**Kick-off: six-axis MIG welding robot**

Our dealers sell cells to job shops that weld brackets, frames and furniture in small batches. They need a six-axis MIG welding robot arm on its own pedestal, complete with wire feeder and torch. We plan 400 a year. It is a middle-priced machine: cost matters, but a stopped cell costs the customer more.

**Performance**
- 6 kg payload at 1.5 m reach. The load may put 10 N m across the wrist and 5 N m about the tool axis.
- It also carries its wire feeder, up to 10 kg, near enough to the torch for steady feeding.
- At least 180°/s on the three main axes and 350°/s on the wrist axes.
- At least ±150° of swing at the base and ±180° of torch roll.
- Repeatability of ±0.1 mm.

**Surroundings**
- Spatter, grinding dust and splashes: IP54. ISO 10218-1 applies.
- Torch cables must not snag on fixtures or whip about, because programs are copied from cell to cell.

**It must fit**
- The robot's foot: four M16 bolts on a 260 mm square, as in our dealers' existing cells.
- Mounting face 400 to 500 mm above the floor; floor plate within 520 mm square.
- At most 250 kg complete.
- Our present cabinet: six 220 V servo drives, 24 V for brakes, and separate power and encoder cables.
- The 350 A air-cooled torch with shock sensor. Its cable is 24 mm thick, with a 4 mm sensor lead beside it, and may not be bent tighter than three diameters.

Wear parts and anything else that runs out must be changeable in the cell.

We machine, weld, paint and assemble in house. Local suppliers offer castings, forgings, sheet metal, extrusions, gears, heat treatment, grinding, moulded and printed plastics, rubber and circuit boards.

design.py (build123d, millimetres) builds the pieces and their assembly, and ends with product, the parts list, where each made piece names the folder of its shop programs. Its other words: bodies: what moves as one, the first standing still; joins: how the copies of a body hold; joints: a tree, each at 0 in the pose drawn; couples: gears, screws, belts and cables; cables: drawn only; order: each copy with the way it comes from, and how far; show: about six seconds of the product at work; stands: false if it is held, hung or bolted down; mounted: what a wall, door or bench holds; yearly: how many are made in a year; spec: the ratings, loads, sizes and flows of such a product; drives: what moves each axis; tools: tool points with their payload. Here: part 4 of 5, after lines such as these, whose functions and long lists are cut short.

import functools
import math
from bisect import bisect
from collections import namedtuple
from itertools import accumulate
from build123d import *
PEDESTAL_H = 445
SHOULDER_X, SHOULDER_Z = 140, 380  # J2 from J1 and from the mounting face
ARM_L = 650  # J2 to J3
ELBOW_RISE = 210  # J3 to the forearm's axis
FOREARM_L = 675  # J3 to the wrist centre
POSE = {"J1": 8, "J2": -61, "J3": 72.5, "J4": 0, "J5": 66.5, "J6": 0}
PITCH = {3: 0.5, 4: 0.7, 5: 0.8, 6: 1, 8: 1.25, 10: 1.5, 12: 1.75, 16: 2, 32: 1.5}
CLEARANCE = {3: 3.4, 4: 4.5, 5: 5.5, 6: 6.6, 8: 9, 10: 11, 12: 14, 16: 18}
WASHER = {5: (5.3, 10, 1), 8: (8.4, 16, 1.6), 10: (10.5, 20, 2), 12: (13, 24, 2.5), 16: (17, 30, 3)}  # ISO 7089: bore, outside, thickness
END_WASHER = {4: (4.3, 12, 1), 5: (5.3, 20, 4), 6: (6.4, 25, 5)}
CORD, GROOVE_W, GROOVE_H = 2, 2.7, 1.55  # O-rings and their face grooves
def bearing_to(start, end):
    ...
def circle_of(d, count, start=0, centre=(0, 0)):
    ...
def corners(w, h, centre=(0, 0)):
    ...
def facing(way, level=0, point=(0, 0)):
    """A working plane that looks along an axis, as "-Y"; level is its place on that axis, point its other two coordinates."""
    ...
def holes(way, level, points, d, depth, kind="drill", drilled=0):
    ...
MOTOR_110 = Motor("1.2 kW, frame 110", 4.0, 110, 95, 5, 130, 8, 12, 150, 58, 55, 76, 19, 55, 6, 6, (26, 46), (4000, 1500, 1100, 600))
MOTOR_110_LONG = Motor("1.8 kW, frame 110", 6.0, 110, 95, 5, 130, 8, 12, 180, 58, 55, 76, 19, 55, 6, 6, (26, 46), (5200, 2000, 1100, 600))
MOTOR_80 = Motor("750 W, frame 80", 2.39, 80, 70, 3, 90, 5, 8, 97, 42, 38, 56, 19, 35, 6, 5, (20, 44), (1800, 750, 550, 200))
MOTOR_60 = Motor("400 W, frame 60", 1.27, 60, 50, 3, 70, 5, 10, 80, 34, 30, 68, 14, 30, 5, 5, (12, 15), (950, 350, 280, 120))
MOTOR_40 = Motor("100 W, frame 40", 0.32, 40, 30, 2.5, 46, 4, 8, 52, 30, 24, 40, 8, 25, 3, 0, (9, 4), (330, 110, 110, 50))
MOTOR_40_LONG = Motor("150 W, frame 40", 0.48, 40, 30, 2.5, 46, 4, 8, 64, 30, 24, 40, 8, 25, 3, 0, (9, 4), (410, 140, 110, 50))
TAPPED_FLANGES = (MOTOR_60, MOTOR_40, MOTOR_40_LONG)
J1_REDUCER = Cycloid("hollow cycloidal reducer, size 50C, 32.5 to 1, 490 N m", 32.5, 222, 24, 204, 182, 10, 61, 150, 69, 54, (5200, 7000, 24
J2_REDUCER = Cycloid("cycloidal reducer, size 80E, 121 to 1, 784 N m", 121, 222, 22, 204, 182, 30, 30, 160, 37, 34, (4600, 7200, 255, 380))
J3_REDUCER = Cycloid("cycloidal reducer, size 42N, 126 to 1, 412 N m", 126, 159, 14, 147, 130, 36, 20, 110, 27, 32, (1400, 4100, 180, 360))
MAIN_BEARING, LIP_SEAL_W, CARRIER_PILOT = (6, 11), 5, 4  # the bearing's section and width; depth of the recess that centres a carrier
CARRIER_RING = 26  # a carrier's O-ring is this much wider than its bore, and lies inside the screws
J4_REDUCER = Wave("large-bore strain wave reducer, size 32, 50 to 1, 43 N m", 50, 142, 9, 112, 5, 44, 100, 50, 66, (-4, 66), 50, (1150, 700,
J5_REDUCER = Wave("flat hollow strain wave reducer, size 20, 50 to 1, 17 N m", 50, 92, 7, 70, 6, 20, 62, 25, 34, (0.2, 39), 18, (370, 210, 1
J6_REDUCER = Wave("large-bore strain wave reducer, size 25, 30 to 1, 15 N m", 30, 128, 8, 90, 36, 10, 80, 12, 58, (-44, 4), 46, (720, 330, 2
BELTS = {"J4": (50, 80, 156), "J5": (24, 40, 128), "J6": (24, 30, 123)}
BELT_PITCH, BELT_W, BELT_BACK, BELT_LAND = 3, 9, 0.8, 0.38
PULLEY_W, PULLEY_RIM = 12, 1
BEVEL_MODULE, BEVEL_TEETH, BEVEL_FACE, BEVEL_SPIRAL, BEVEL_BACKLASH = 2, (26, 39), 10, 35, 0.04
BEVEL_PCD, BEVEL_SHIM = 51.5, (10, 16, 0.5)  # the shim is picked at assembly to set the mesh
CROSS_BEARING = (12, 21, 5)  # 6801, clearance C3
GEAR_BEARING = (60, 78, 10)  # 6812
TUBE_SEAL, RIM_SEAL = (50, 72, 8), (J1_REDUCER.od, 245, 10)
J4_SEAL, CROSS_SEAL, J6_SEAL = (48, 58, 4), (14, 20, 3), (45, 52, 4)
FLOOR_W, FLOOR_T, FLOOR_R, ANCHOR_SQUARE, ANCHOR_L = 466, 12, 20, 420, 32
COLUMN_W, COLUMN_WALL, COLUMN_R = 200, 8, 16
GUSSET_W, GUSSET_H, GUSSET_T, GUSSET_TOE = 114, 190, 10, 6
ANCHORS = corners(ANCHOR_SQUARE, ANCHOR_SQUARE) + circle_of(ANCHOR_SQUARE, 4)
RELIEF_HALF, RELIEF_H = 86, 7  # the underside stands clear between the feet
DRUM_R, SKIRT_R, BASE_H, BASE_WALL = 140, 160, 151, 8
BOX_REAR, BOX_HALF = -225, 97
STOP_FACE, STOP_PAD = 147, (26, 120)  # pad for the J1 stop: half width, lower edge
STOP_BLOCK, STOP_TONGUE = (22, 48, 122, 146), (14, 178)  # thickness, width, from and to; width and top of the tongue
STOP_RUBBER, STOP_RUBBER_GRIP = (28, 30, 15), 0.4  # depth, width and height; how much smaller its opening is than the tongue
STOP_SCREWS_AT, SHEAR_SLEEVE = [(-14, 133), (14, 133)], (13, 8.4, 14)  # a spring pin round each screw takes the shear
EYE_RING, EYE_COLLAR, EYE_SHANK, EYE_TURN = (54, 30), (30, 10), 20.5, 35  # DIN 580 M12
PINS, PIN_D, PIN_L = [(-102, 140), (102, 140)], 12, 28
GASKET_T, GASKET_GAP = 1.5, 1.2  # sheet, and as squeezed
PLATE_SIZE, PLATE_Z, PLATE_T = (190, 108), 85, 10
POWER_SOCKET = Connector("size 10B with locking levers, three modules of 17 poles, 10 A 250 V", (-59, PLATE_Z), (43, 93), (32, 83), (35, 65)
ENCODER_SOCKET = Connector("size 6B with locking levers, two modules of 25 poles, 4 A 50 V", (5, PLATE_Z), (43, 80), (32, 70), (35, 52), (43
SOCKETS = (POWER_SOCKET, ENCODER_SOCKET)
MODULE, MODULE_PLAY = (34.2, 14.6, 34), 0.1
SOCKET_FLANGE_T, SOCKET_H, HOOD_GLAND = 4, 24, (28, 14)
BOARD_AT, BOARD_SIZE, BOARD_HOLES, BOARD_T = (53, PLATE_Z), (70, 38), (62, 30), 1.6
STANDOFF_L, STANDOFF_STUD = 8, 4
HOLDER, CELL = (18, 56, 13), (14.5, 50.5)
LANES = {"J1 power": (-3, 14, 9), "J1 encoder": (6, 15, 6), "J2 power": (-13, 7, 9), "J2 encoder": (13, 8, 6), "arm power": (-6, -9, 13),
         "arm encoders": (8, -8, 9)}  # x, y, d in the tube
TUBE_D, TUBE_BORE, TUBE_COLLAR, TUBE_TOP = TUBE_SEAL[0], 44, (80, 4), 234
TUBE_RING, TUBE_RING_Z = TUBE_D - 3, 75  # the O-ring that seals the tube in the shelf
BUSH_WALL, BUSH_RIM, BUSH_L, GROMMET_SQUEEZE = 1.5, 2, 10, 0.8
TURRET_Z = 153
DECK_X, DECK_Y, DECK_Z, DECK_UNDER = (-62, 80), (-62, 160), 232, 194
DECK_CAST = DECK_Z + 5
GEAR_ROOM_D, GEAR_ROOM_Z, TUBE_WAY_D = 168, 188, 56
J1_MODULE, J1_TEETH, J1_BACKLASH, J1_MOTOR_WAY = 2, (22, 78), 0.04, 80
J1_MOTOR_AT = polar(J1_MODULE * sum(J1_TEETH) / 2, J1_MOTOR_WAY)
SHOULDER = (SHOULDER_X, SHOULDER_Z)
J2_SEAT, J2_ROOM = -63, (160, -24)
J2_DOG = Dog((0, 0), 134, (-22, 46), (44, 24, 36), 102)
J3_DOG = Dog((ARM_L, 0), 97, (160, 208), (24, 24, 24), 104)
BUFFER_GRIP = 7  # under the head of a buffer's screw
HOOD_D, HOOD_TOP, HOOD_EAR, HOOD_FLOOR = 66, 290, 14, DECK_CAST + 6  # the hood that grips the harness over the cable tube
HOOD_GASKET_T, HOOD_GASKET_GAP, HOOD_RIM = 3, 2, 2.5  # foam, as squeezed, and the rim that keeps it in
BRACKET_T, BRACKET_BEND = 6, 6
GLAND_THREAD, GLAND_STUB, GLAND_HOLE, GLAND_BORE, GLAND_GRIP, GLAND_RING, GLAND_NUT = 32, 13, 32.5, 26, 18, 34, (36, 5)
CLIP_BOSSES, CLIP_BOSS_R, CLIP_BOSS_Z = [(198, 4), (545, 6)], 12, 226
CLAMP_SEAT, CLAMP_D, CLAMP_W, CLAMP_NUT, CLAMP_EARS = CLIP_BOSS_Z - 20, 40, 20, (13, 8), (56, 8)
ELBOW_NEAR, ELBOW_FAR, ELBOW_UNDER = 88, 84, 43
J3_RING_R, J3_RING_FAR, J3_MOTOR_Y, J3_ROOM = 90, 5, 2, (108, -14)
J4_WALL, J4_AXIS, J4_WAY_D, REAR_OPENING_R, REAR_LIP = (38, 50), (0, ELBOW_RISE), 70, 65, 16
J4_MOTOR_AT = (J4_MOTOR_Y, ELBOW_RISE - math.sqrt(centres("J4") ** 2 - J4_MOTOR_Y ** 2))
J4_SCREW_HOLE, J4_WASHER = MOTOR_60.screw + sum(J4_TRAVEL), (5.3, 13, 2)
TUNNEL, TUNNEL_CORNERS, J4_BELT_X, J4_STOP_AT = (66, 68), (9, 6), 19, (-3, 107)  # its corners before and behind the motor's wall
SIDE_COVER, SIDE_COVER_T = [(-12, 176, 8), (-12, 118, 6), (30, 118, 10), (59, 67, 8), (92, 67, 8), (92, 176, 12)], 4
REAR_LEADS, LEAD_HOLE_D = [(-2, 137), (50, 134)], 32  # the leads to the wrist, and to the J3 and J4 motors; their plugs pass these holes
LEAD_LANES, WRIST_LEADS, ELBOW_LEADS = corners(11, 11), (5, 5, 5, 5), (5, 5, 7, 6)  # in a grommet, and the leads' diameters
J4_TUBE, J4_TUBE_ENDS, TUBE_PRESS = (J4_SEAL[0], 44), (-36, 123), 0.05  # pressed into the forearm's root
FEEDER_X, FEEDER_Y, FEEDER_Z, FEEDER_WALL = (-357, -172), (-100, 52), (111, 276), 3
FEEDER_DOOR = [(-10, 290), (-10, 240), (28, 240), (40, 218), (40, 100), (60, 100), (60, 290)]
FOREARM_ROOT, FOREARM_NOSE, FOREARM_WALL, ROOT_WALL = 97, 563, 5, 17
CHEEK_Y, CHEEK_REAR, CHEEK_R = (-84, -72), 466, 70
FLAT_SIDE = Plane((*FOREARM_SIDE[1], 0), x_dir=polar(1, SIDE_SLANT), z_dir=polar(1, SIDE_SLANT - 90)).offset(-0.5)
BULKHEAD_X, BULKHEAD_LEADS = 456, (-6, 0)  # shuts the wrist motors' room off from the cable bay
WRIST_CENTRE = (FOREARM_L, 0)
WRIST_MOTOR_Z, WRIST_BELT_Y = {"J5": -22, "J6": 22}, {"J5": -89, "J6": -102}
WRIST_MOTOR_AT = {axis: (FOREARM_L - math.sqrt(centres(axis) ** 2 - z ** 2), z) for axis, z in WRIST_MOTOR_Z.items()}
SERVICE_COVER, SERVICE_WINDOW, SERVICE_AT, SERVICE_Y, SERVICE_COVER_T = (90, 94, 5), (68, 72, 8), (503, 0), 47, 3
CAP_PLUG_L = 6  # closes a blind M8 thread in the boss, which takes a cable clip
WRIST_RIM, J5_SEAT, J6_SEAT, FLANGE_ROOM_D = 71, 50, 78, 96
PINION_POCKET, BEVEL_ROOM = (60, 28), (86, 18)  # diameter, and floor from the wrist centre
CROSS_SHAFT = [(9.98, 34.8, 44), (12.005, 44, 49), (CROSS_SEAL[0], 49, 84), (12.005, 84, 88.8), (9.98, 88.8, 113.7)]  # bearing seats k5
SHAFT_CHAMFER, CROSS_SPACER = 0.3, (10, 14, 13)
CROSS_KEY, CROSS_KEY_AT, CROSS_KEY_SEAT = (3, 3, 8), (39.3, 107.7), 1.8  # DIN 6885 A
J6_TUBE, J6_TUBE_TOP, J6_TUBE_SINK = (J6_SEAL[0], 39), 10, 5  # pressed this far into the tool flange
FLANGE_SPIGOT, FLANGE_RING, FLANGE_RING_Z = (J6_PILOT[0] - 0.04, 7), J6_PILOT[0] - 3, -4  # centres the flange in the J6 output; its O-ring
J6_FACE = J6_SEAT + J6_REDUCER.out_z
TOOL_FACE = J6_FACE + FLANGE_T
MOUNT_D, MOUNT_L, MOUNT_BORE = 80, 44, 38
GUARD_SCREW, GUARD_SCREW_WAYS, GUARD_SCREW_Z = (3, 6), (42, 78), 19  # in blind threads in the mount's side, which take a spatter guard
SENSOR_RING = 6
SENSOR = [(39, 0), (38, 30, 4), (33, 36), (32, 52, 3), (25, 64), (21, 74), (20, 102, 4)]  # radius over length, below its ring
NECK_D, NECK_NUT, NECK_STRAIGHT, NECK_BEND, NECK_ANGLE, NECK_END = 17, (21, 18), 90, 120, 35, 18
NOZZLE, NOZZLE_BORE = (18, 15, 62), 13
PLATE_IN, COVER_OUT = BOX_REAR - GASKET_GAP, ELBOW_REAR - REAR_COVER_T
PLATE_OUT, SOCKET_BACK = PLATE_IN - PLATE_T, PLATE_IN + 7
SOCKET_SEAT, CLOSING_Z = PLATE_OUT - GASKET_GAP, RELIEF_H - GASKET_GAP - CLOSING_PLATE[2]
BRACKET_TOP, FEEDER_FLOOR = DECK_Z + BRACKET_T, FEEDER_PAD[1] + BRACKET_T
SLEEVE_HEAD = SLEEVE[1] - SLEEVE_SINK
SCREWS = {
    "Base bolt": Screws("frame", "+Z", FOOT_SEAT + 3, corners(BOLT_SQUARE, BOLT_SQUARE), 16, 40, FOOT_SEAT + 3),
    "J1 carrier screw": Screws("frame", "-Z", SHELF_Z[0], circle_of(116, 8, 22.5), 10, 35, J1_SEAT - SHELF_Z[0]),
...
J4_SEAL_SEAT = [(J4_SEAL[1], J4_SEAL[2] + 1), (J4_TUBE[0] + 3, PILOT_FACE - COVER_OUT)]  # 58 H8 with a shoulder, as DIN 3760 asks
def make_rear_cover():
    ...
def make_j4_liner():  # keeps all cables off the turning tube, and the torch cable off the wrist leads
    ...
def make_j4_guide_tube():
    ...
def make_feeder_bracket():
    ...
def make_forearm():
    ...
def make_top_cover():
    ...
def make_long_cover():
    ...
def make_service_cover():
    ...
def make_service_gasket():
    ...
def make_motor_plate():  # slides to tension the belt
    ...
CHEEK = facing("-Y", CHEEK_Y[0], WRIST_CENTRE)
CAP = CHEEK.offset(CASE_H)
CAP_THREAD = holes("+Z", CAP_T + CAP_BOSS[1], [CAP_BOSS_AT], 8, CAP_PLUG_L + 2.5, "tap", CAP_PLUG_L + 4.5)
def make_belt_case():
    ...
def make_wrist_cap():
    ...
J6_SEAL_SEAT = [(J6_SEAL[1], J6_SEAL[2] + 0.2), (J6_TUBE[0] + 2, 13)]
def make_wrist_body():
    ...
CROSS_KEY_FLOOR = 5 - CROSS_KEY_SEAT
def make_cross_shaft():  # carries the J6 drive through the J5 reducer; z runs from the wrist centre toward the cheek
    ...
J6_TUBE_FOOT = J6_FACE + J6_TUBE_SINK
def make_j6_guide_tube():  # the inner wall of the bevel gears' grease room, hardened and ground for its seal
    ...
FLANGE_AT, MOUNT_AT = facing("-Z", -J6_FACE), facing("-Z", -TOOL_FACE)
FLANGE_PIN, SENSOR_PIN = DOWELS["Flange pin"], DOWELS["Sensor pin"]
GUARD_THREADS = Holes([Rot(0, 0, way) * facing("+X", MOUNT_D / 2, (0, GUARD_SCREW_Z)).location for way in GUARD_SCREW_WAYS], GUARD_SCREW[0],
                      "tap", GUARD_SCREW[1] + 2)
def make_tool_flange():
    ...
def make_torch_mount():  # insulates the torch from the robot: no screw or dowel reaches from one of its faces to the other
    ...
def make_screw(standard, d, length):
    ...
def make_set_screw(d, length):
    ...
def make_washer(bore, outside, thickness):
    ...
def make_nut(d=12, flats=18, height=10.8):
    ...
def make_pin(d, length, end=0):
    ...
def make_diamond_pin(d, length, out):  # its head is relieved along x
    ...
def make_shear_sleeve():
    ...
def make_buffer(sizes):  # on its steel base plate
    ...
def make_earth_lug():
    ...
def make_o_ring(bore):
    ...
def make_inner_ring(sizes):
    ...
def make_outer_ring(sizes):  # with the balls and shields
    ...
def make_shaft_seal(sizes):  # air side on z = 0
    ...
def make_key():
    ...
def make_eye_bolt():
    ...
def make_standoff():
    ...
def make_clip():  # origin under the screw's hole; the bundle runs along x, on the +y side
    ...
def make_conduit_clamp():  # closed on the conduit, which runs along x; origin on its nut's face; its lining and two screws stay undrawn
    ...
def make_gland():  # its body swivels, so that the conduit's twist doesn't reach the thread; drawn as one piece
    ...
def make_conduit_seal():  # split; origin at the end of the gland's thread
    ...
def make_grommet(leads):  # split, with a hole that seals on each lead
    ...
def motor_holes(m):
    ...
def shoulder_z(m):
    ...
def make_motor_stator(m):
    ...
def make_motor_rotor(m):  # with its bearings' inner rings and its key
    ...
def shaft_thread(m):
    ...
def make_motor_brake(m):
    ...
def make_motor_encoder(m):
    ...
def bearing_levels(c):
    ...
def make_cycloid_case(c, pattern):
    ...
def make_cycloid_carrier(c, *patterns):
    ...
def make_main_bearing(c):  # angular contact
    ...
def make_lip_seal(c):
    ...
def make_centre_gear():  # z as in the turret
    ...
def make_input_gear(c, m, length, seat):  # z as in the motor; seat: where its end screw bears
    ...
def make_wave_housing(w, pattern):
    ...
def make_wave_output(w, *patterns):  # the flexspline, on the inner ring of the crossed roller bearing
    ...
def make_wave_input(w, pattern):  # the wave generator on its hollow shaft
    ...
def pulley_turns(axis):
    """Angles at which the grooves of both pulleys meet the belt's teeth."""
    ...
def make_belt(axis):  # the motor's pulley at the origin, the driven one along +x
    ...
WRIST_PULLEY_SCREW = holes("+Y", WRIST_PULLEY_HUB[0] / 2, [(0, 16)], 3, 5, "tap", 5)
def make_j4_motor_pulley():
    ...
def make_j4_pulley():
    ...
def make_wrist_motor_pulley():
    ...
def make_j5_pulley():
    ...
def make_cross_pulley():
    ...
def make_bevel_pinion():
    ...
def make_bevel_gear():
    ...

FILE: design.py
# ================================================================ Connectors, battery, feeder and torch
def make_socket(c):
    with BuildPart() as housing:
        add(prism(rounded(*c.flange, 3), Plane.XY, SOCKET_FLANGE_T))
        add(prism(rounded(*c.hood[:2], 5), Plane.XY, SOCKET_H))
        add(prism(corners(MODULE[0] + MODULE_PLAY, c.modules * (MODULE[1] + MODULE_PLAY)), Plane.XY, MODULE[2] + SOCKET_SEAT - SOCKET_BACK), mode=Mode.SUBTRACT)
        add(drilled([holes("+Z", SOCKET_FLANGE_T, corners(*c.holes), CLEARANCE[4], SOCKET_FLANGE_T)]), mode=Mode.SUBTRACT)
    return housing.part


def module_heights(c):
    return [c.at[1] + (k - (c.modules - 1) / 2) * (MODULE[1] + MODULE_PLAY) for k in range(c.modules)]


def make_module():  # origin in its back, where the lead enters
    with BuildPart() as module:
        add(prism(rounded(*MODULE[:2], 1), Plane.XY, MODULE[2]))
    return module.part


def make_socket_gasket(c):
    return gasket((*c.flange, 3), (*c.cut, 2), corners(*c.holes), 4)


def make_hood(c):
    w, h, length = c.hood
    with BuildPart() as hood:
        loft([Plane.XY.offset(SOCKET_H + z) * outline(rounded(w - 2 * less, h - 8 * less, 5)) for z, less in ((0, 0), (12, 0), (length, 2))], ruled=True)
        add(stepped([(HOOD_GLAND[0], SOCKET_H + length, SOCKET_H + length + HOOD_GLAND[1])]))
        add([block((10 - w / 2, w / 2 - 10), (y - 4, y + 4), (SOCKET_H + 1, SOCKET_H + 11)) for y in (-h / 2, h / 2)])  # locking levers, above and below
    return hood.part


CELL_AT = facing("+Y", -CELL[1] / 2, (0, CELL[0] / 2 + 2))


def make_battery_holder():
    with BuildPart() as holder:
        add(prism(rounded(HOLDER[0], 74, 3), Plane.XY, 3))
        add(prism(rounded(*HOLDER[:2], 2), Plane.XY, HOLDER[2] - 1))
        add(stepped([(CELL[0], 0, CELL[1])], CELL_AT), mode=Mode.SUBTRACT)
        add(drilled([holes("+Z", 3, circle_of(66, 2, 90), CLEARANCE[3], 3)]), mode=Mode.SUBTRACT)
    return holder.part


def make_cell():  # size AA
    with BuildPart() as cell:
        add(stepped([(CELL[0], 0, CELL[1] - 1), (5, CELL[1] - 1, CELL[1])]))
    return cell.part


def make_tube_grommet():  # grips the harness in the hood and shuts the tube
    with BuildPart() as grommet:
        add(stepped([(TUBE_BORE + GROMMET_SQUEEZE, -BUSH_L, 0), (TUBE_D, 0, BUSH_RIM)]))
        for x, y, d in LANES.values():
            with Locations((x, y)):
                Hole(d / 2)
    return grommet.part


def make_edge_bush(bore):  # keeps the cables off a tube's lip; they turn freely in it
    inside, rim = bore / 2 - BUSH_WALL, bore / 2 + BUSH_WALL
    with BuildPart() as bush:
        add(turned([(inside, -BUSH_RIM, 1.5), (rim, -BUSH_RIM), (rim, 0), (bore / 2, 0), (bore / 2, BUSH_L), (inside, BUSH_L, 1)]))
    return bush.part


FEEDER_PORTS = {"control": (-62, 250, 26, 22), "gas": (-78, 140, 16, 14), "power": (-52, 128, 22, 10),
                "wire": (0, ELBOW_RISE - 14, 20, 40)}  # y, z, diameter, length
TORCH_PORT, GAS_OUTLET, SENSOR_SOCKET = (38, 38), (-68, 136), (-14, 160)
FEEDER_THREADS = tapped("Feeder screw")


@functools.cache
def feeder_shell():  # in the elbow's frame
    (x0, x1), (y0, y1), (z0, z1), t = FEEDER_X, FEEDER_Y, FEEDER_Z, FEEDER_WALL

    def face(inset):
        return [(y0 + inset, z0 + inset, 5), (y1 - inset, z0 + inset, 5), (y1 - inset, z1 - 24 - inset / 2, 5), (y1 - 26 - inset / 2, z1 - inset, 5),
                (y0 + inset, z1 - inset, 5)]

    with BuildPart() as shell:
        add(prism(face(0), facing("+X", x0), x1 - x0))
        chamfer(shell.faces().filter_by(Axis.X).edges(), 2)
        add(prism(face(t), facing("+X", x0 + t), x1 - x0 - 2 * t), mode=Mode.SUBTRACT)
    return shell.part, prism(FEEDER_DOOR, facing("+X", x0 - 1), x1 - x0 + 2)


def make_feeder():
    (x0, x1), (z0, z1), (shell, door) = FEEDER_X, FEEDER_Z, feeder_shell()
    with BuildPart() as feeder:
        add(shell)
        add(door, mode=Mode.SUBTRACT)
        add([stepped([(20, FEEDER_FLOOR, z0 + FEEDER_WALL + 4)], facing("+Z", 0, p)) for p in SCREWS["Feeder screw"].points])  # insulating feet
        add([prism(rounded(36, 22, 3, (x, -16)), Plane.XY.offset(z1), 10) for x in (x0 + 42, x1 - 38)])  # the door's hinges
        add([stepped([(d, -1, length)], facing("-X", x0, (y, z))) for y, z, d, length in FEEDER_PORTS.values()])
        add(stepped([(TORCH_PORT[0] + 14, -1, 8), (TORCH_PORT[0], 8, TORCH_PORT[1])], facing("+X", x1, J4_AXIS)))
        add([stepped([(d, -1, 14)], facing("+X", x1, at)) for at, d in ((GAS_OUTLET, 20), (SENSOR_SOCKET, 14))])
        add(prism(rounded(58, 40, 2, (-60, 202)), facing("+X", x1 - 1), 2))  # rating plate
        add(drilled([FEEDER_THREADS]), mode=Mode.SUBTRACT)
    return feeder.part


def make_feeder_door():
    shell, region = feeder_shell()
    with BuildPart() as door:
        add(shell)
        add(region, mode=Mode.INTERSECT)
    return door.part


def make_feeder_drive():  # gear motor, drive plate and four rolls
    middle, z0 = sum(FEEDER_X) / 2, FEEDER_Z[0] + FEEDER_WALL
    with BuildPart() as drive:
        add(block((FEEDER_X[0] + 10, FEEDER_X[1] - 10), (-52, -8), (z0 + 30, ELBOW_RISE + 40)))
        add(block((FEEDER_X[0] + 10, FEEDER_X[1] - 10), (-20, -8), (z0, z0 + 30)))
        add(stepped([(90, 50, 92)], facing("-Y", 0, (middle, ELBOW_RISE - 20))))
        add([stepped([(30, -8, 8)], facing("-Y", 0, p)) for p in corners(52, 31, (middle, ELBOW_RISE))])
    return drive.part


SENSOR_AT = facing("-Z", -TOOL_FACE - MOUNT_L)
SENSOR_END = SENSOR_RING + SENSOR[-1][1]
TORCH_SOCKET = (30, 30)


def make_sensor_ring():
    with BuildPart() as flange:
        add(stepped([(TORCH_SOCKET[0], -TORCH_SOCKET[1], -3), (MOUNT_BORE - 0.1, -3, 0), (MOUNT_D, 0, SENSOR_RING)]))
        add(drilled([h.seen_from(SENSOR_AT) for h in (clear("Sensor screw"), SENSOR_PIN.slip()._replace(drilled=0))]), mode=Mode.SUBTRACT)
    return flange.part


def make_sensor_body():
    with BuildPart() as body:
        add(turned([(0, 0), *SENSOR, (0, SENSOR[-1][1])], Plane.XY.offset(SENSOR_RING)))
        add(drilled([SCREWS["Sensor screw"].sunk(70).seen_from(SENSOR_AT)._replace(d=9)]), mode=Mode.SUBTRACT)
    return body.part


NECK_TOP = SENSOR_END + NECK_NUT[1]
NECK_TURN = Pos(-NECK_BEND, 0, NECK_TOP + NECK_STRAIGHT - NECK_NUT[1]) * Rot(0, -NECK_ANGLE, 0) * Pos(NECK_BEND, 0, 0)


def make_torch_nut():
    with BuildPart() as nut:
        add(stepped([(NECK_NUT[0], SENSOR_END, NECK_TOP)]))
        chamfer(nut.edges().filter_by(GeomType.CIRCLE).sort_by(Axis.Z)[-1], 1.5)
    return nut.part


def make_torch_neck():
    bend = SENSOR_END + NECK_STRAIGHT
    with BuildPart() as neck:
        add(stepped([(NECK_D, NECK_TOP, bend)]))
        with BuildSketch(Plane.XY.offset(bend)):
            Circle(NECK_D / 2)
        revolve(axis=Axis((-NECK_BEND, 0, bend), (0, -1, 0)), revolution_arc=NECK_ANGLE)
        add(stepped([(NECK_D, 0, NECK_END), (NOZZLE_BORE, NECK_END, NECK_END + 20), (6, NECK_END + 20, NECK_END + NOZZLE[2] - 2)],
                    Plane(NECK_TURN)))  # with the contact tip
    return neck.part


def make_nozzle():
    with BuildPart() as nozzle:
        add(turned([(NOZZLE_BORE / 2, 0), (NOZZLE[0] / 2, 0), (NOZZLE[0] / 2, NOZZLE[2] - 18), (NOZZLE[1] / 2, NOZZLE[2]), (NOZZLE_BORE / 2, NOZZLE[2])]))
    return nozzle.part


# ================================================================ Where everything stands
BASE = Pos(0, 0, PEDESTAL_H)
TURRET = BASE * Rot(0, 0, POSE["J1"])
ARM = TURRET * facing("-Y", 0, SHOULDER).location * Rot(0, 0, 90 - POSE["J2"])
ELBOW = TURRET * Pos(SHOULDER_X, 0, SHOULDER_Z) * Rot(0, POSE["J2"], 0) * Pos(0, 0, ARM_L) * Rot(0, POSE["J3"], 0)
FOREARM = ELBOW * Pos(0, 0, ELBOW_RISE) * Rot(POSE["J4"], 0, 0)
WRIST = FOREARM * Pos(FOREARM_L, 0, 0) * Rot(0, POSE["J5"] - 90, 0)
LINKS = {"floor": Location(), "frame": BASE, "turret": TURRET, "lower arm": ARM, "elbow": ELBOW, "forearm": FOREARM, "wrist": WRIST, "flange": WRIST,
         "flat side": FOREARM * FLAT_SIDE.location}


def at(link, way, level, point=(0, 0), turn=0):
    return LINKS[link] * facing(way, level, point).location * Rot(0, 0, turn)


J1_CASE, J1_CARRIER = at("turret", "-Z", TURRET_Z), at("frame", "-Z", TURRET_Z)
J2_CASE, J2_CARRIER = at("turret", "-Y", J2_SEAT, SHOULDER), at("lower arm", "+Z", -J2_SEAT)
J3_CASE, J3_CARRIER = at("elbow", "-Y", -ELBOW_NEAR), at("lower arm", "+Z", ELBOW_NEAR, (ARM_L, 0))
J4_UNIT = at("forearm", "-X", FOREARM_ROOT)
J5_HOUSING, J5_OUTPUT = at("wrist", "-Y", -J5_SEAT), at("forearm", "-Y", -J5_SEAT, WRIST_CENTRE)
J6_UNIT = at("wrist", "-Z", -J6_SEAT)
MOTORS = {"J1": (MOTOR_110, at("turret", "-Z", DECK_Z, J1_MOTOR_AT)), "J2": (MOTOR_110_LONG, at("turret", "-Y", 0, SHOULDER)),
          "J3": (MOTOR_80, at("elbow", "-Y", J3_MOTOR_Y)), "J4": (MOTOR_60, at("elbow", "-X", J4_WALL[1], J4_MOTOR_AT)),
          **{axis: (m, at("forearm", "-Y", CHEEK_Y[0], WRIST_MOTOR_AT[axis])) for axis, m in (("J5", MOTOR_40), ("J6", MOTOR_40_LONG))}}

# Gears and pulleys stand turned so that their teeth mesh.
BELT_WAYS = {"J4": bearing_to(J4_MOTOR_AT, J4_AXIS), **{axis: bearing_to(point, WRIST_CENTRE) for axis, point in WRIST_MOTOR_AT.items()}}
SMALL_TURN, LARGE_TURN = ({axis: way + pulley_turns(axis)[which] for axis, way in BELT_WAYS.items()} for which in (0, 1))
ROTOR_TURNS = {"J1": -J1_MOTOR_WAY + 180 / J1_TEETH[0], "J2": 0, "J3": 0, **SMALL_TURN, "J4": 180 - SMALL_TURN["J4"]}
ROTORS = {axis: place * Rot(0, 0, ROTOR_TURNS[axis]) for axis, (_, place) in MOTORS.items()}
PULLEY_TURN = {axis: (LARGE_TURN[axis] + 180 / BELTS[axis][1]) % (360 / BELTS[axis][1]) - 180 / BELTS[axis][1] for axis in BELTS}
CROSS_TURN = PULLEY_TURN["J6"] - 90

BEVEL_TURN = (90 - (CROSS_TURN + POSE["J5"]) * BEVEL_TEETH[0] / BEVEL_TEETH[1] + 180 / BEVEL_TEETH[1]) % (360 / BEVEL_TEETH[1])
CROSS = at("forearm", "-Y", 0, WRIST_CENTRE, CROSS_TURN)
J4_PULLEY = at("elbow", "+X", J4_BELT_X, J4_AXIS, PULLEY_TURN["J4"])
J5_PULLEY = at("forearm", "-Y", WRIST_BELT_Y["J5"], WRIST_CENTRE, PULLEY_TURN["J5"])
BEVEL = at("wrist", "-Z", 0, turn=BEVEL_TURN)
WRIST_PULLEYS = [ROTORS["J5"] * Pos(0, 0, CHEEK_Y[0] - WRIST_BELT_Y["J5"]),
                 ROTORS["J6"] * Pos(0, 0, CHEEK_Y[0] - WRIST_BELT_Y["J6"] + PULLEY_W) * Rot(180, 0, 0)]
TURNED_WITH = {"J4 pulley screw": J4_PULLEY * at("elbow", "+X", J4_BELT_X, J4_AXIS).inverse(), "Bevel gear screw": BEVEL * at("wrist", "-Z", 0).inverse(),
               "J5 pulley screw": J5_PULLEY * at("forearm", "-Y", WRIST_BELT_Y["J5"], WRIST_CENTRE).inverse()}
BOARD, HOLDER_PLACE = at("frame", "+X", PLATE_IN + STANDOFF_L, BOARD_AT, 90), at("frame", "+X", SOCKET_SEAT, BOARD_AT)
CLIPS = [at("turret", "+Z", BRACKET_TOP, SCREWS["Turret clip screw"].points[0], 90), *(at("lower arm", "+Z", CLIP_BOSS_Z, point) for point in CLIP_BOSSES)]
GLANDS = [TURRET * BUNDLE_BRACKET_HOLES[1].spots[0], ELBOW * SIDE_COVER_GLAND.spots[0]]
GLAND_NUTS = [place * Pos(0, 0, -panel - GLAND_NUT[1]) for place, panel in zip(GLANDS, (BRACKET_T, SIDE_COVER_T))]
GROMMETS = [at("elbow", "+X", COVER_OUT, REAR_LEADS[0]), at("forearm", "+X", BULKHEAD_X, BULKHEAD_LEADS)]
SENSOR_PLACE = WRIST * SENSOR_AT.location
NOZZLE_PLACE = SENSOR_PLACE * NECK_TURN * Pos(0, 0, NECK_END)


def seats(name, depth=0):
    """Where the screws of a joint stand, or what lies that deep under their heads."""
    return [TURNED_WITH.get(name, Location()) * LINKS[SCREWS[name].link] * spot for spot in SCREWS[name].spots(depth)]


def screws(name):
    joint = SCREWS[name]
    return [place * make_screw(joint.standard, joint.d, joint.length) for place in seats(name)]


def plugs(name):
    return [LINKS[PORTS[name][0]] * spot * Pos(0, 0, -0.5) * make_set_screw(8, PLUG_L) for spot in port(name).spots]


def dowel(name):
    pin = DOWELS[name]
    return LINKS[pin.link] * pin.place() * (make_diamond_pin(pin.d, pin.length, pin.out) if name in DIAMOND_PINS else make_pin(pin.d, pin.length))


def in_unit(pattern, name, unit):
    """The holes for a joint's screws or dowel, in the frame of a bought unit."""
    return pattern._replace(spots=[unit.inverse() * LINKS[(SCREWS | DOWELS)[name].link] * spot for spot in pattern.spots])


CLEAR_IN = {name: in_unit(clear(name), name, unit) for name, unit in (
    ("J1 case screw", J1_CASE), ("J2 case screw", J2_CASE), ("J3 case screw", J3_CASE), ("J4 housing screw", J4_UNIT), ("J5 housing screw", J5_HOUSING),
    ("J6 housing screw", J6_UNIT))}
TAPPED_IN = {name: in_unit(tapped(name), name, unit) for name, unit in (
    ("J1 carrier screw", J1_CARRIER), ("J2 arm screw", J2_CARRIER), ("J3 arm screw", J3_CARRIER), ("J4 output screw", J4_UNIT), ("J4 pulley screw", J4_UNIT),
    ("J5 output screw", J5_OUTPUT), ("J5 pulley screw", J5_OUTPUT), ("Tool flange screw", J6_UNIT), ("Bevel gear screw", J6_UNIT))}
SLIP_IN = {name: in_unit(DOWELS[name].slip(), name, unit) for name, unit in (
    ("J1 dowel", J1_CARRIER), ("J2 dowel", J2_CARRIER), ("J3 dowel", J3_CARRIER), ("J4 dowel", J4_UNIT), ("J5 dowel", J5_OUTPUT))}
SLIP_IN["Flange pin"] = in_unit(FLANGE_PIN._replace(way="+Z", level=-J6_FACE).slip(), "Flange pin", J6_UNIT)
CYCLOIDS = {"J1": (J1_REDUCER, J1_CASE), "J2": (J2_REDUCER, J2_CASE), "J3": (J3_REDUCER, J3_CASE)}
O_RINGS = {
    **{f"{axis} case O ring": (c.pilot + 3, place * Pos(0, 0, GROOVE_H / 2)) for axis, (c, place) in CYCLOIDS.items()},
    **{f"{axis} carrier O ring": (c.bore + CARRIER_RING, place * Pos(0, 0, c.out_z - GROOVE_H / 2)) for axis, (c, place) in CYCLOIDS.items()},
    **{f"{axis} motor O ring": (MOTORS[axis][0].spigot + 3, MOTORS[axis][1] * Pos(0, 0, -GROOVE_H / 2)) for axis in CYCLOIDS},
    "Tube O ring": (TUBE_RING, at("frame", "+Z", TUBE_RING_Z)), "Flange O ring": (FLANGE_RING, at("wrist", "-Z", -J6_FACE - FLANGE_RING_Z)),
    "Gland O ring": (GLAND_RING, GLANDS[1] * Pos(0, 0, GROOVE_H / 2)),
}
STOP_SCREWS = ("J3 stop screw", "J4 stop screw")


def o_ring(name):
    return O_RINGS[name][1] * make_o_ring(O_RINGS[name][0])


def motor(axis, make):
    return (ROTORS[axis] if make is make_motor_rotor else MOTORS[axis][1]) * make(MOTORS[axis][0])


def main_bearings(axis):
    c, place = CYCLOIDS[axis]
    return [place * Pos(0, 0, z) * make_main_bearing(c) for z in bearing_levels(c)]


def lip_seal(axis):
    c, place = CYCLOIDS[axis]
    return place * Pos(0, 0, c.body_l - LIP_SEAL_W) * make_lip_seal(c)


if __name__ == "__main__":
    gusset, sleeve, eye, clip, gland, key = make_gusset(), make_stop_sleeve(), make_eye_bolt(), make_clip(), make_gland(), make_key()
    anchor, nut, standoff, shear_sleeve = make_pin(12, ANCHOR_L, 0.6), make_nut(), make_standoff(), make_shear_sleeve()
    grommet, motor_plate, motor_pulley = make_grommet(WRIST_LEADS), make_motor_plate(), make_wrist_motor_pulley()
    gland_nut, clamp, module = make_nut(GLAND_THREAD, *GLAND_NUT), make_conduit_clamp(), make_module()
    column_corner = (COLUMN_W / 2 - COLUMN_R) * math.sqrt(2) + COLUMN_R
    assembly = Compound(children=[
        Location() * make_floor_plate(),  # Floor plate-1
        Pos(0, 0, FLOOR_T) * make_column(),  # Column-1
        *[Rot(0, 0, a) * Pos(column_corner, GUSSET_T / 2, FLOOR_T) * Rot(90, 0, 0) * gusset for a in (45, 135, 225, 315)],  # Gusset
        BASE * make_top_plate(),  # Top plate-1
        *[Pos(*p, ANCHOR_L) * anchor for p in ANCHORS],  # Anchor stud
        *[Pos(*p, FLOOR_T) * make_washer(*WASHER[12]) for p in ANCHORS],  # Anchor washer
        *[Pos(*p, FLOOR_T + WASHER[12][2]) * nut for p in ANCHORS],  # Anchor nut
        BASE * Pos(*PINS[0], -PIN_L / 2) * make_pin(PIN_D, PIN_L),  # Base pin-1
        BASE * Pos(*PINS[1], -PIN_L / 2) * make_pin(PIN_D, PIN_L),  # Base pin-2
        BASE * make_base(),  # Base-1
        *[place * make_washer(*WASHER[16]) for place in seats("Base bolt", WASHER[16][2])],  # Base washer
        *[BASE * seat * Rot(0, 0, EYE_TURN) * eye for seat in EYE_SEATS],  # Eye bolt
        BASE * make_closing_plate(),  # Closing plate-1
        at("frame", "+Z", RELIEF_H - GASKET_GAP / 2) * make_closing_gasket(),  # Closing gasket-1
        BASE * make_cable_tube(),  # Cable tube-1
        o_ring("Tube O ring"),  # Tube O ring-1
        at("frame", "+Z", SCREWS["Earth screw"].level, SCREWS["Earth screw"].points[0]) * make_earth_lug(),  # Earth lug-1
        BASE * make_stop_block(),  # Stop block-1
        *[at("frame", "+X", STOP_FACE - SHEAR_SLEEVE[2] / 2, p) * shear_sleeve for p in STOP_SCREWS_AT],  # Shear sleeve
        at("frame", "+Z", STOP_TONGUE[1] - STOP_RUBBER[2], (STOP_FACE + STOP_BLOCK[0] / 2, 0)) * make_stop_rubber(),  # Stop rubber-1
        BASE * make_connector_plate(),  # Connector plate-1
        at("frame", "+X", BOX_REAR - GASKET_GAP / 2, (0, PLATE_Z)) * make_box_gasket(),  # Box gasket-1
        at("frame", "-X", PLATE_OUT - GASKET_GAP / 2, POWER_SOCKET.at) * make_socket_gasket(POWER_SOCKET),  # Socket gasket-1
        at("frame", "-X", SOCKET_SEAT, POWER_SOCKET.at) * make_socket(POWER_SOCKET),  # Socket-1
        *[at("frame", "-X", SOCKET_BACK, (POWER_SOCKET.at[0], z)) * module for z in module_heights(POWER_SOCKET)],  # Power module
        at("frame", "-X", SOCKET_SEAT, POWER_SOCKET.at) * make_hood(POWER_SOCKET),  # Plug hood-1
        at("frame", "-X", PLATE_OUT - GASKET_GAP / 2, ENCODER_SOCKET.at) * make_socket_gasket(ENCODER_SOCKET),  # Encoder gasket-1
        at("frame", "-X", SOCKET_SEAT, ENCODER_SOCKET.at) * make_socket(ENCODER_SOCKET),  # Encoder socket-1
        *[at("frame", "-X", SOCKET_BACK, (ENCODER_SOCKET.at[0], z)) * module for z in module_heights(ENCODER_SOCKET)],  # Encoder module
        at("frame", "-X", SOCKET_SEAT, ENCODER_SOCKET.at) * make_hood(ENCODER_SOCKET),  # Encoder hood-1
        *[BASE * spot * standoff for spot in STANDOFF_HOLES.spots],  # Standoff
        BOARD * make_battery_board(),  # Battery board-1
        at("frame", "+X", PLATE_OUT - GASKET_GAP / 2, BOARD_AT) * make_lid_gasket(),  # Lid gasket-1
        BASE * make_battery_lid(),  # Battery lid-1
        HOLDER_PLACE * make_battery_holder(),  # Battery holder-1
        HOLDER_PLACE * CELL_AT.location * make_cell(),  # Backup cell-1
        at("frame", "+Z", TUBE_FOOT) * make_edge_bush(TUBE_BORE),  # Tube bush-1
        TURRET * make_turret(),  # Turret-1
        TURRET * make_harness_hood(),  # Harness hood-1
        at("turret", "+Z", DECK_CAST + HOOD_GASKET_GAP - HOOD_GASKET_T + 0.2) * make_hood_gasket(),  # Hood gasket-1
        at("turret", "+Z", HOOD_TOP) * make_tube_grommet(),  # Tube grommet-1
        J1_CASE * make_cycloid_case(J1_REDUCER, CLEAR_IN["J1 case screw"]),  # J1 reducer case-1
        J1_CARRIER * make_cycloid_carrier(J1_REDUCER, TAPPED_IN["J1 carrier screw"], SLIP_IN["J1 dowel"]),  # J1 reducer carrier-1
        *main_bearings("J1"),  # J1 main bearing
        lip_seal("J1"),  # J1 lip seal-1
        TURRET * Rot(0, 0, J1_MOTOR_WAY) * make_centre_gear(),  # J1 centre gear-1
        at("turret", "+Z", GEAR_ROOM_Z) * make_inner_ring(GEAR_BEARING),  # Gear bearing inner-1
        at("turret", "+Z", GEAR_ROOM_Z) * make_outer_ring(GEAR_BEARING),  # Gear bearing outer-1
        at("turret", "-Z", GEAR_ROOM_Z + J1_BEARING_SEATS[1][1]) * make_shaft_seal(TUBE_SEAL),  # Tube seal-1
        at("frame", "+Z", BASE_H - RIM_SEAT[0][1]) * make_shaft_seal(RIM_SEAL),  # Rim seal-1
        ROTORS["J1"] * Pos(0, 0, shoulder_z(MOTOR_110)) * make_j1_pinion(),  # J1 pinion-1
        seats("J1 pinion screw", END_WASHER[6][2])[0] * make_washer(*END_WASHER[6]),  # Pinion washer-1
        TURRET * make_bundle_bracket(),  # Bundle bracket-1
        J2_CASE * make_cycloid_case(J2_REDUCER, CLEAR_IN["J2 case screw"]),  # J2 reducer case-1
        J2_CARRIER * make_cycloid_carrier(J2_REDUCER, TAPPED_IN["J2 arm screw"], SLIP_IN["J2 dowel"]),  # J2 reducer carrier-1
        *main_bearings("J2"),  # J2 main bearing
        lip_seal("J2"),  # J2 lip seal-1
        ROTORS["J2"] * make_input_gear(J2_REDUCER, MOTOR_110_LONG, 96, -SCREWS["J2 gear screw"].level),  # J2 input gear-1
        ARM * make_lower_arm(),  # Lower arm-1
        *[place * make_washer(*WASHER[10]) for place in seats("J2 arm screw", WASHER[10][2])],  # J2 arm washer
        *[place * make_washer(*WASHER[8]) for place in seats("J3 arm screw", WASHER[8][2])],  # J3 arm washer
        *[ARM * seat * make_buffer(J2_DOG.buffer) for seat in dog_seats(J2_DOG)],  # J2 buffer
        *[ARM * seat * make_buffer(J3_DOG.buffer) for seat in dog_seats(J3_DOG)],  # J3 buffer
        *[ARM * seat * Pos(0, 0, BUFFER_GRIP) * make_screw("ISO4762", *BUFFER_SCREW) for seat in BUFFER_SEATS],  # Buffer screw
        ELBOW * make_elbow_housing(),  # Elbow housing-1
        J3_CASE * make_cycloid_case(J3_REDUCER, CLEAR_IN["J3 case screw"]),  # J3 reducer case-1
        J3_CARRIER * make_cycloid_carrier(J3_REDUCER, TAPPED_IN["J3 arm screw"], SLIP_IN["J3 dowel"]),  # J3 reducer carrier-1
        *main_bearings("J3"),  # J3 main bearing
        lip_seal("J3"),  # J3 lip seal-1
        ROTORS["J3"] * make_input_gear(J3_REDUCER, MOTOR_80, 110, J3_MOTOR_Y - SCREWS["J3 gear screw"].level),  # J3 input gear-1
        ELBOW * make_side_cover(),  # Side cover-1
        ELBOW * make_rear_cover(),  # Rear cover-1
        *[place * grommet for place in GROMMETS],  # Grommet
        at("elbow", "+X", COVER_OUT, REAR_LEADS[1]) * make_grommet(ELBOW_LEADS),  # Motor grommet-1
        at("elbow", "+X", PILOT_FACE - J4_SEAL_SEAT[0][1], J4_AXIS) * make_shaft_seal(J4_SEAL),  # J4 tube seal-1
        ELBOW * make_j4_liner(),  # J4 liner-1
        at("forearm", "-X", J4_TUBE_ENDS[1]) * make_j4_guide_tube(),  # J4 guide tube-1
        J4_UNIT * make_wave_housing(J4_REDUCER, CLEAR_IN["J4 housing screw"]),  # J4 reducer housing-1
        J4_UNIT * make_wave_output(J4_REDUCER, TAPPED_IN["J4 output screw"], SLIP_IN["J4 dowel"]),  # J4 reducer output-1
        TURNED_WITH["J4 pulley screw"] * J4_UNIT * make_wave_input(J4_REDUCER, TAPPED_IN["J4 pulley screw"]),  # J4 reducer input-1
        J4_PULLEY * make_j4_pulley(),  # J4 pulley-1
        at("elbow", "+X", J4_BELT_X, J4_MOTOR_AT, SMALL_TURN["J4"]) * make_j4_motor_pulley(),  # J4 motor pulley-1
        at("elbow", "+X", J4_BELT_X, J4_MOTOR_AT, BELT_WAYS["J4"]) * make_belt("J4"),  # J4 belt-1
        *[place * make_washer(*J4_WASHER) for place in seats("J4 motor screw", J4_WASHER[2])],  # J4 motor washer
        seats("J4 motor end screw", END_WASHER[5][2])[0] * make_washer(*END_WASHER[5]),  # J4 end washer-1
        ELBOW * make_feeder_bracket(),  # Feeder bracket-1
        ELBOW * make_feeder(),  # Wire feeder-1
        ELBOW * make_feeder_door(),  # Feeder door-1
        ELBOW * make_feeder_drive(),  # Feeder drive-1
        FOREARM * make_forearm(),  # Forearm-1
        FOREARM * make_top_cover(),  # Top cover-1
        LINKS["flat side"] * make_long_cover(),  # Long cover-1
        at("forearm", "+Y", SERVICE_Y + GASKET_GAP / 2, SERVICE_AT) * make_service_gasket(),  # Service gasket-1
        at("forearm", "+Y", SERVICE_Y + GASKET_GAP, SERVICE_AT) * make_service_cover(),  # Service cover-1
        FOREARM * CHEEK.location * make_belt_case(),  # Belt case-1
        FOREARM * CAP.location * make_wrist_cap(),  # Wrist cap-1
        FOREARM * CAP.location * CAP_THREAD.spots[0] * Pos(0, 0, -0.5) * make_set_screw(8, CAP_PLUG_L),  # Cap plug-1
        *[MOTORS[axis][1] * motor_plate for axis in WRIST_MOTOR_AT],  # Motor plate
        *[place * motor_pulley for place in WRIST_PULLEYS],  # Wrist motor pulley
        *[place * WRIST_PULLEY_SCREW.spots[0] * Pos(0, 0, -0.5) * make_set_screw(3, 4) for place in WRIST_PULLEYS],  # Pulley set screw
        at("forearm", "-Y", WRIST_BELT_Y["J5"], WRIST_MOTOR_AT["J5"], BELT_WAYS["J5"]) * make_belt("J5"),  # J5 belt-1
        at("forearm", "-Y", WRIST_BELT_Y["J6"], WRIST_MOTOR_AT["J6"], BELT_WAYS["J6"]) * make_belt("J6"),  # J6 belt-1
        J5_PULLEY * make_j5_pulley(),  # J5 pulley-1
        J5_HOUSING * make_wave_housing(J5_REDUCER, CLEAR_IN["J5 housing screw"]),  # J5 reducer housing-1
        J5_OUTPUT * make_wave_output(J5_REDUCER, TAPPED_IN["J5 output screw"], SLIP_IN["J5 dowel"]),  # J5 reducer output-1
        TURNED_WITH["J5 pulley screw"] * J5_OUTPUT * make_wave_input(J5_REDUCER, TAPPED_IN["J5 pulley screw"]),  # J5 reducer input-1
        CROSS * make_cross_shaft(),  # Cross shaft-1
        J5_OUTPUT * Pos(0, 0, J5_REDUCER.ends[0] + CROSS_SEAL[2]) * Rot(180, 0, 0) * make_shaft_seal(CROSS_SEAL),  # Cross shaft seal-1
        CROSS * Pos(0, 0, -WRIST_BELT_Y["J6"] - CROSS_SPACER[2]) * make_washer(*CROSS_SPACER),  # Cross spacer-1
        CROSS * Pos(0, 0, CROSS_SHAFT[0][2] - BEVEL_SHIM[2]) * make_washer(*BEVEL_SHIM),  # Bevel shim-1
        *[CROSS * Pos(0, 0, CROSS_SHAFT[k][1]) * make_inner_ring(CROSS_BEARING) for k in (1, 3)],  # Cross bearing inner
        *[CROSS * Pos(0, 0, CROSS_SHAFT[k][1]) * make_outer_ring(CROSS_BEARING) for k in (1, 3)],  # Cross bearing outer
        *[CROSS * Pos(CROSS_KEY_FLOOR, 0, z) * key for z in CROSS_KEY_AT],  # Key
        *[seats(name, 1)[0] * make_washer(*END_WASHER[4]) for name in ("Bevel pinion screw", "Cross pulley screw")],  # Cross shaft washer
        CROSS * Pos(0, 0, -WRIST_BELT_Y["J6"]) * make_cross_pulley(),  # Cross pulley-1
        CROSS * make_bevel_pinion(),  # Bevel pinion-1
        BEVEL * make_bevel_gear(),  # Bevel gear-1
        WRIST * make_wrist_body(),  # Wrist body-1
        at("wrist", "-Z", J6_SEAL_SEAT[0][1] - BEVEL_ROOM[1]) * make_shaft_seal(J6_SEAL),  # J6 tube seal-1
        J6_UNIT * make_wave_housing(J6_REDUCER, CLEAR_IN["J6 housing screw"]),  # J6 reducer housing-1
        J6_UNIT * make_wave_output(J6_REDUCER, TAPPED_IN["Tool flange screw"], SLIP_IN["Flange pin"]),  # J6 reducer output-1
        TURNED_WITH["Bevel gear screw"] * J6_UNIT * make_wave_input(J6_REDUCER, TAPPED_IN["Bevel gear screw"]),  # J6 reducer input-1
        at("wrist", "+Z", -J6_TUBE_FOOT) * make_j6_guide_tube(),  # J6 guide tube-1
        at("wrist", "-Z", -J6_TUBE_TOP) * make_edge_bush(J6_TUBE[1]),  # J6 tube bush-1
        WRIST * FLANGE_AT.location * make_tool_flange(),  # Tool flange-1
        dowel("Flange pin"),  # Flange pin-1
        dowel("Sensor pin"),  # Sensor pin-1
        WRIST * MOUNT_AT.location * make_torch_mount(),  # Torch mount-1
        *[WRIST * MOUNT_AT.location * spot * make_screw("ISO7380", *GUARD_SCREW) for spot in GUARD_THREADS.spots],  # Guard screw
        SENSOR_PLACE * make_sensor_ring(),  # Shock sensor flange-1

        SENSOR_PLACE * make_sensor_body(),  # Shock sensor-1
        SENSOR_PLACE * make_torch_nut(),  # Torch nut-1
        SENSOR_PLACE * make_torch_neck(),  # Torch neck-1
        NOZZLE_PLACE * make_nozzle(),  # Gas nozzle-1
        *[place * sleeve for name in STOP_SCREWS for place in seats(name, SLEEVE_HEAD)],  # Stop sleeve
        *[place * clip for place in CLIPS],  # Bundle clip
        *[place * gland for place in GLANDS],  # Conduit gland
        *[place * gland_nut for place in GLAND_NUTS],  # Gland nut
        o_ring("Gland O ring"),  # Gland O ring-1
        GLANDS[0] * Pos(0, 0, -GLAND_STUB) * make_conduit_seal(),  # Conduit seal-1
        *[at("lower arm", "+Z", CLAMP_SEAT, point) * clamp for point in CLIP_BOSSES],  # Conduit clamp
        dowel("J1 dowel"),  # J1 dowel-1
        dowel("J2 dowel"),  # J2 dowel-1
        dowel("J3 dowel"),  # J3 dowel-1
        dowel("J4 dowel"),  # J4 dowel-1
        dowel("J5 dowel"),  # J5 dowel-1
        motor("J1", make_motor_stator),  # J1 motor stator-1
        motor("J1", make_motor_rotor),  # J1 motor rotor-1
        motor("J1", make_motor_brake),  # J1 motor brake-1
        motor("J1", make_motor_encoder),  # J1 motor encoder-1
        motor("J2", make_motor_stator),  # J2 motor stator-1
        motor("J2", make_motor_rotor),  # J2 motor rotor-1
        motor("J2", make_motor_brake),  # J2 motor brake-1
        motor("J2", make_motor_encoder),  # J2 motor encoder-1
        motor("J3", make_motor_stator),  # J3 motor stator-1
        motor("J3", make_motor_rotor),  # J3 motor rotor-1
        motor("J3", make_motor_brake),  # J3 motor brake-1
        motor("J3", make_motor_encoder),  # J3 motor encoder-1
        motor("J4", make_motor_stator),  # J4 motor stator-1
        motor("J4", make_motor_rotor),  # J4 motor rotor-1
        motor("J4", make_motor_brake),  # J4 motor brake-1
        motor("J4", make_motor_encoder),  # J4 motor encoder-1
        motor("J5", make_motor_stator),  # J5 motor stator-1
        motor("J5", make_motor_rotor),  # J5 motor rotor-1
        motor("J5", make_motor_brake),  # J5 motor brake-1
        motor("J5", make_motor_encoder),  # J5 motor encoder-1
        motor("J6", make_motor_stator),  # J6 motor stator-1
        motor("J6", make_motor_rotor),  # J6 motor rotor-1
        motor("J6", make_motor_brake),  # J6 motor brake-1
        motor("J6", make_motor_encoder),  # J6 motor encoder-1
        o_ring("J1 case O ring"),  # J1 case O ring-1
        o_ring("J1 carrier O ring"),  # J1 carrier O ring-1
        o_ring("J1 motor O ring"),  # J1 motor O ring-1
        o_ring("J2 case O ring"),  # J2 case O ring-1
        o_ring("J2 carrier O ring"),  # J2 carrier O ring-1
        o_ring("J2 motor O ring"),  # J2 motor O ring-1
        o_ring("J3 case O ring"),  # J3 case O ring-1
        o_ring("J3 carrier O ring"),  # J3 carrier O ring-1
        o_ring("J3 motor O ring"),  # J3 motor O ring-1
        o_ring("Flange O ring"),  # Flange O ring-1
        *plugs("J1 grease plug"),  # J1 grease plug
        *plugs("J1 drain plug"),  # J1 drain plug
        *plugs("J2 grease plug"),  # J2 grease plug
        *plugs("J2 drain plug"),  # J2 drain plug
        *plugs("J3 drain plug"),  # J3 drain plug
        *plugs("J3 grease plug"),  # J3 grease plug
        *plugs("Wrist grease plug"),  # Wrist grease plug
        *plugs("Wrist drain plug"),  # Wrist drain plug
        *screws("Base bolt"),  # Base bolt
        *screws("J1 carrier screw"),  # J1 carrier screw
        *screws("Cable tube screw"),  # Cable tube screw
        *screws("Closing plate screw"),  # Closing plate screw
        *screws("Stop block screw"),  # Stop block screw
        *screws("Connector plate screw"),  # Connector plate screw
        *screws("Socket screw"),  # Socket screw
        *screws("Board screw"),  # Board screw
        *screws("Battery screw"),  # Battery screw
        *screws("Battery lid screw"),  # Battery lid screw
        *screws("Earth screw"),  # Earth screw
        *screws("J1 case screw"),  # J1 case screw
        *screws("J1 motor screw"),  # J1 motor screw
        *screws("J1 pinion screw"),  # J1 pinion screw
        *screws("Hood screw"),  # Hood screw
        *screws("J2 case screw"),  # J2 case screw
        *screws("J2 motor screw"),  # J2 motor screw
        *screws("J2 gear screw"),  # J2 gear screw
        *screws("Bundle bracket screw"),  # Bundle bracket screw
        *screws("Turret clip screw"),  # Turret clip screw
        *screws("J2 arm screw"),  # J2 arm screw
        *screws("J3 arm screw"),  # J3 arm screw
        *screws("Arm clip screw"),  # Arm clip screw
        *screws("J3 case screw"),  # J3 case screw
        *screws("J3 motor screw"),  # J3 motor screw
        *screws("J3 gear screw"),  # J3 gear screw
        *screws("J3 stop screw"),  # J3 stop screw
        *screws("J4 stop screw"),  # J4 stop screw
        *screws("J4 output screw"),  # J4 output screw
        *screws("J4 motor screw"),  # J4 motor screw
        *screws("J4 pulley screw"),  # J4 pulley screw
        *screws("J4 motor end screw"),  # J4 motor end screw
        *screws("Rear cover screw"),  # Rear cover screw
        *screws("Liner screw"),  # Liner screw
        *screws("Side cover screw"),  # Side cover screw
        *screws("Feeder bracket screw"),  # Feeder bracket screw
        *screws("Feeder screw"),  # Feeder screw
        *screws("J4 housing screw"),  # J4 housing screw
        *screws("J5 output screw"),  # J5 output screw
        *screws("J5 pulley screw"),  # J5 pulley screw
        *screws("Wrist motor screw"),  # Wrist motor screw
        *screws("Motor plate screw"),  # Motor plate screw
        *screws("Belt case screw"),  # Belt case screw
        *screws("Cap screw"),  # Cap screw
        *screws("Short cap screw"),  # Short cap screw
        *screws("Top cover screw"),  # Top cover screw
        *screws("Long cover screw"),  # Long cover screw
        *screws("Service cover screw"),  # Service cover screw
        *screws("J5 housing screw"),  # J5 housing screw
        *screws("J6 housing screw"),  # J6 housing screw
        *screws("Bevel gear screw"),  # Bevel gear screw
        *screws("Bevel pinion screw"),  # Bevel pinion screw
        *screws("Cross pulley screw"),  # Cross pulley screw
        *screws("Tool flange screw"),  # Tool flange screw
        *screws("Torch mount screw"),  # Torch mount screw
        *screws("Sensor screw"),  # Sensor screw
    ])


# ================================================================ Product
def copies(name, count=0):
    count = count or len(SCREWS[name].points if name in SCREWS else PORTS[name][3] if name in PORTS else [0])
    return [f"{name}-{k + 1}" for k in range(count)]


def each(*names):
    """Copies by the names of their pieces; a name that ends in a number is one copy."""
    return [copy for name in names for copy in ([name] if name.rpartition("-")[2].isdigit() else copies(name))]


def world(link, point):
    return [round(v, 3) for v in (LINKS[link] * Pos(*point)).position]


def toward(place, way=(0, 0, 1)):
    return [round(v, 5) for v in ((place * Pos(*way)).position - place.position).normalized()]


def made(material, finish):
    return {"material": material, "finish": finish}


def bought(name, material, finish, grams, tapped_holes=()):
    return {"bought": name, "material": material, "finish": finish, "grams": grams, **({"threads": threads(tapped_holes)} if tapped_holes else {})}


def male(d, z0, z1):
    return {"male": True, "d": d, "pitch": PITCH[d], "from": [0, 0, z0], "to": [0, 0, z1]}


WHITE, BLACK, GREY = "#e9ebe4 paint", "black paint", "#7d7a72 paint"
MADE = {
    **{name: made("mild steel S235", BLACK) for name in ("Floor plate", "Column", "Gusset", "Top plate", "Bundle bracket", "Feeder bracket")},
    **{name: made("ductile iron", WHITE) for name in ("Base", "Turret")},
    **{name: made("aluminium A356", WHITE) for name in ("Lower arm", "Elbow housing", "Forearm", "Belt case", "Wrist body")},  # T6
    "Rear cover": made("aluminium 6061-T6", WHITE), "Top cover": made("aluminium 5052-H32", WHITE),
    **{name: made("mild steel S235", "zinc steel") for name in ("Closing plate", "Motor plate")},
    "Stop block": made("steel C45", "blackened steel"), "Stop sleeve": made("steel C45", WHITE),
    "J4 guide tube": made("aluminium 6061-T6", "dark grey aluminium"), "J6 guide tube": made("steel C45", "bright steel"),
    **{name: made("aluminium 5052-H32", "dark grey paint") for name in ("Connector plate", "Battery lid")},
    "Side cover": made("aluminium 5052-H32", GREY), "Wrist cap": made("aluminium 6061-T6", WHITE),
    "Cable tube": made("steel C45", "grey steel"), "J1 pinion": made("case-hardening steel 16MnCr5", "bright steel"),
    "Cross shaft": made("alloy steel 42CrMo4", "bright steel"), "Tool flange": made("alloy steel 42CrMo4", "blackened steel"),
    "Torch mount": made("phenolic laminate", "black plastic"), "Battery board": made("FR4", "green"),
    **{name: made("rubber NBR", "black rubber") for name in ("Closing gasket", "Box gasket", "Lid gasket", "Stop rubber")},
    "Harness hood": made("PA12", "black plastic"), "Hood gasket": made("foam", "black rubber"),  # closed-cell EPDM
    "J4 liner": made("PA12", "black plastic"), "Service gasket": made("rubber NBR", "black rubber"),
    **{name: made("aluminium 5052-H32", WHITE) for name in ("Service cover", "Long cover")},
}
PIECES = {name: {"folder": name.lower().replace(" ", "_"), **entry} for name, entry in MADE.items()}
PAINTED_OVER = ("J2 case screw", "J2 arm screw", "J3 case screw", "J3 arm screw", *STOP_SCREWS)
PIECES |= {name: {"bought": f"{s.standard} M{s.d}x{s.length}", "finish": WHITE if name in PAINTED_OVER else "zinc steel" if s.d < 5 else "blackened steel"}
           for name, s in SCREWS.items()}
PIECES |= {name: {"bought": f"ISO4026 M8x{PLUG_L}"} for name in PORTS}
PIECES |= {name: bought(f"diamond dowel pin {pin.d} m6 x {pin.length}, head {pin.out} long, hardened and ground", "hardened steel", "bright steel",
                        round(0.005 * pin.d ** 2 * pin.length, 1)) if name in DIAMOND_PINS else {"bought": f"ISO2338 {pin.d}x{pin.length}"}
           for name, pin in DOWELS.items()}
PIECES |= {name: {"bought": f"ORING {bore}x{CORD}"} for name, (bore, _) in O_RINGS.items()}
for axis, (m, _) in MOTORS.items():
    unit = f"{axis} AC servo motor {m.name}, 220 V, {m.torque} N m, with 24 V brake and absolute encoder"
    cap = GREY if m is MOTOR_60 else BLACK
    PIECES |= {f"{axis} motor stator": bought(unit, "aluminium", BLACK, m.grams[0], [motor_holes(m)] if m in TAPPED_FLANGES else ()),
               f"{axis} motor rotor": bought(unit, "steel", "bright steel", m.grams[1], shaft_thread(m)),
               f"{axis} motor brake": bought(unit, "steel", cap, m.grams[2]), f"{axis} motor encoder": bought(unit, "aluminium", cap, m.grams[3])}
for (axis, (c, _)), joint, gear in zip(CYCLOIDS.items(), ("J1 carrier screw", "J2 arm screw", "J3 arm screw"), ("centre gear", "input gear", "input gear")):
    PIECES |= {f"{axis} reducer case": bought(c.name, "alloy steel", "#b9bcb8 paint", c.grams[0]),
               f"{axis} reducer carrier": bought(c.name, "alloy steel", "grey steel", c.grams[1], [TAPPED_IN[joint]]),
               f"{axis} main bearing": bought(c.name, "bearing steel", "bright steel", c.grams[2]),
               f"{axis} lip seal": bought(c.name, "rubber NBR", "black rubber", 30),
               f"{axis} {gear}": bought(c.name, "hardened steel", "bright steel", c.grams[3])}
for axis, w, output, drive in (("J4", J4_REDUCER, "J4 output screw", "J4 pulley screw"), ("J5", J5_REDUCER, "J5 output screw", "J5 pulley screw"),
                               ("J6", J6_REDUCER, "Tool flange screw", "Bevel gear screw")):
    PIECES |= {f"{axis} reducer housing": bought(w.name, "alloy steel", "blackened steel", w.grams[0]),
               f"{axis} reducer output": bought(w.name, "bearing steel", "blackened steel", w.grams[1], [TAPPED_IN[output]]),
               f"{axis} reducer input": bought(w.name, "alloy steel", "bright steel", w.grams[2], [TAPPED_IN[drive]]),
               f"{axis} belt": bought(f"timing belt round-tooth 3 mm, 9 wide, endless, {BELTS[axis][2] * BELT_PITCH} long, {BELTS[axis][2]} teeth", "rubber",
                                      "black rubber", 8) | {"flexible": True}}
FEEDER = "robot MIG feeder unit, 24 V 90 W, with four rolls"
TORCH = "air-cooled robot MIG torch with shock sensor, 350 A at 60% duty"
POWER_CONNECTOR, ENCODER_CONNECTOR = (f"heavy-duty connector {c.name}, with a cable grip frame" for c in SOCKETS)
BUFFER = "polyurethane block buffer {} x {} x {}, 90 Shore A, counterbored for M5"
PIECES |= {
    "Anchor stud": {"bought": f"ROD M12x{ANCHOR_L}", "finish": "zinc steel"},  # resin anchors, 110 deep in the floor; only their ends are drawn
    "Anchor washer": {"bought": "ISO7089 M12"}, "Anchor nut": {"bought": "ISO4032 M12"},
    "Base pin": {"bought": f"ISO2338 {PIN_D}x{PIN_L}"}, "Cap plug": {"bought": f"ISO4026 M8x{CAP_PLUG_L}"},
    "J2 arm washer": {"bought": "ISO7089 M10", "finish": WHITE}, "J3 arm washer": {"bought": "ISO7089 M8", "finish": WHITE},  # hardened, 300 HV
    "Shear sleeve": bought("slotted spring pin ISO 8752 13 x 14, heavy duty", "spring steel", "blackened steel", 8),
    "J2 buffer": bought(BUFFER.format(*J2_DOG.buffer), "TPU", "black rubber", 55),
    "J3 buffer": bought(BUFFER.format(*J3_DOG.buffer), "TPU", "black rubber", 22),
    "Buffer screw": {"bought": "ISO4762 M{}x{}".format(*BUFFER_SCREW), "finish": "blackened steel"},
    "Cross spacer": bought("distance sleeve 10 x 14 x 13, steel", "steel", "bright steel", 8),
    "Bevel shim": bought("shim ring DIN 988 10 x 16 x 0.5, steel", "steel", "bright steel", 0.5),
    "Earth lug": bought("ring terminal M5 for 2.5 mm2, with serrated washer", "copper", "tin", 1.2),
    "Base washer": {"bought": "ISO7089 M16", "finish": "blackened steel"},
    "J4 motor washer": bought("thick washer M5, 5.3 x 13 x 2, hardened steel", "hardened steel", "blackened steel", 1.7),
    "Pulley set screw": {"bought": "ISO4026 M3x4"},
    "Pinion washer": bought("shaft end washer M6, 25 x 5, hardened steel", "hardened steel", "blackened steel", 18),
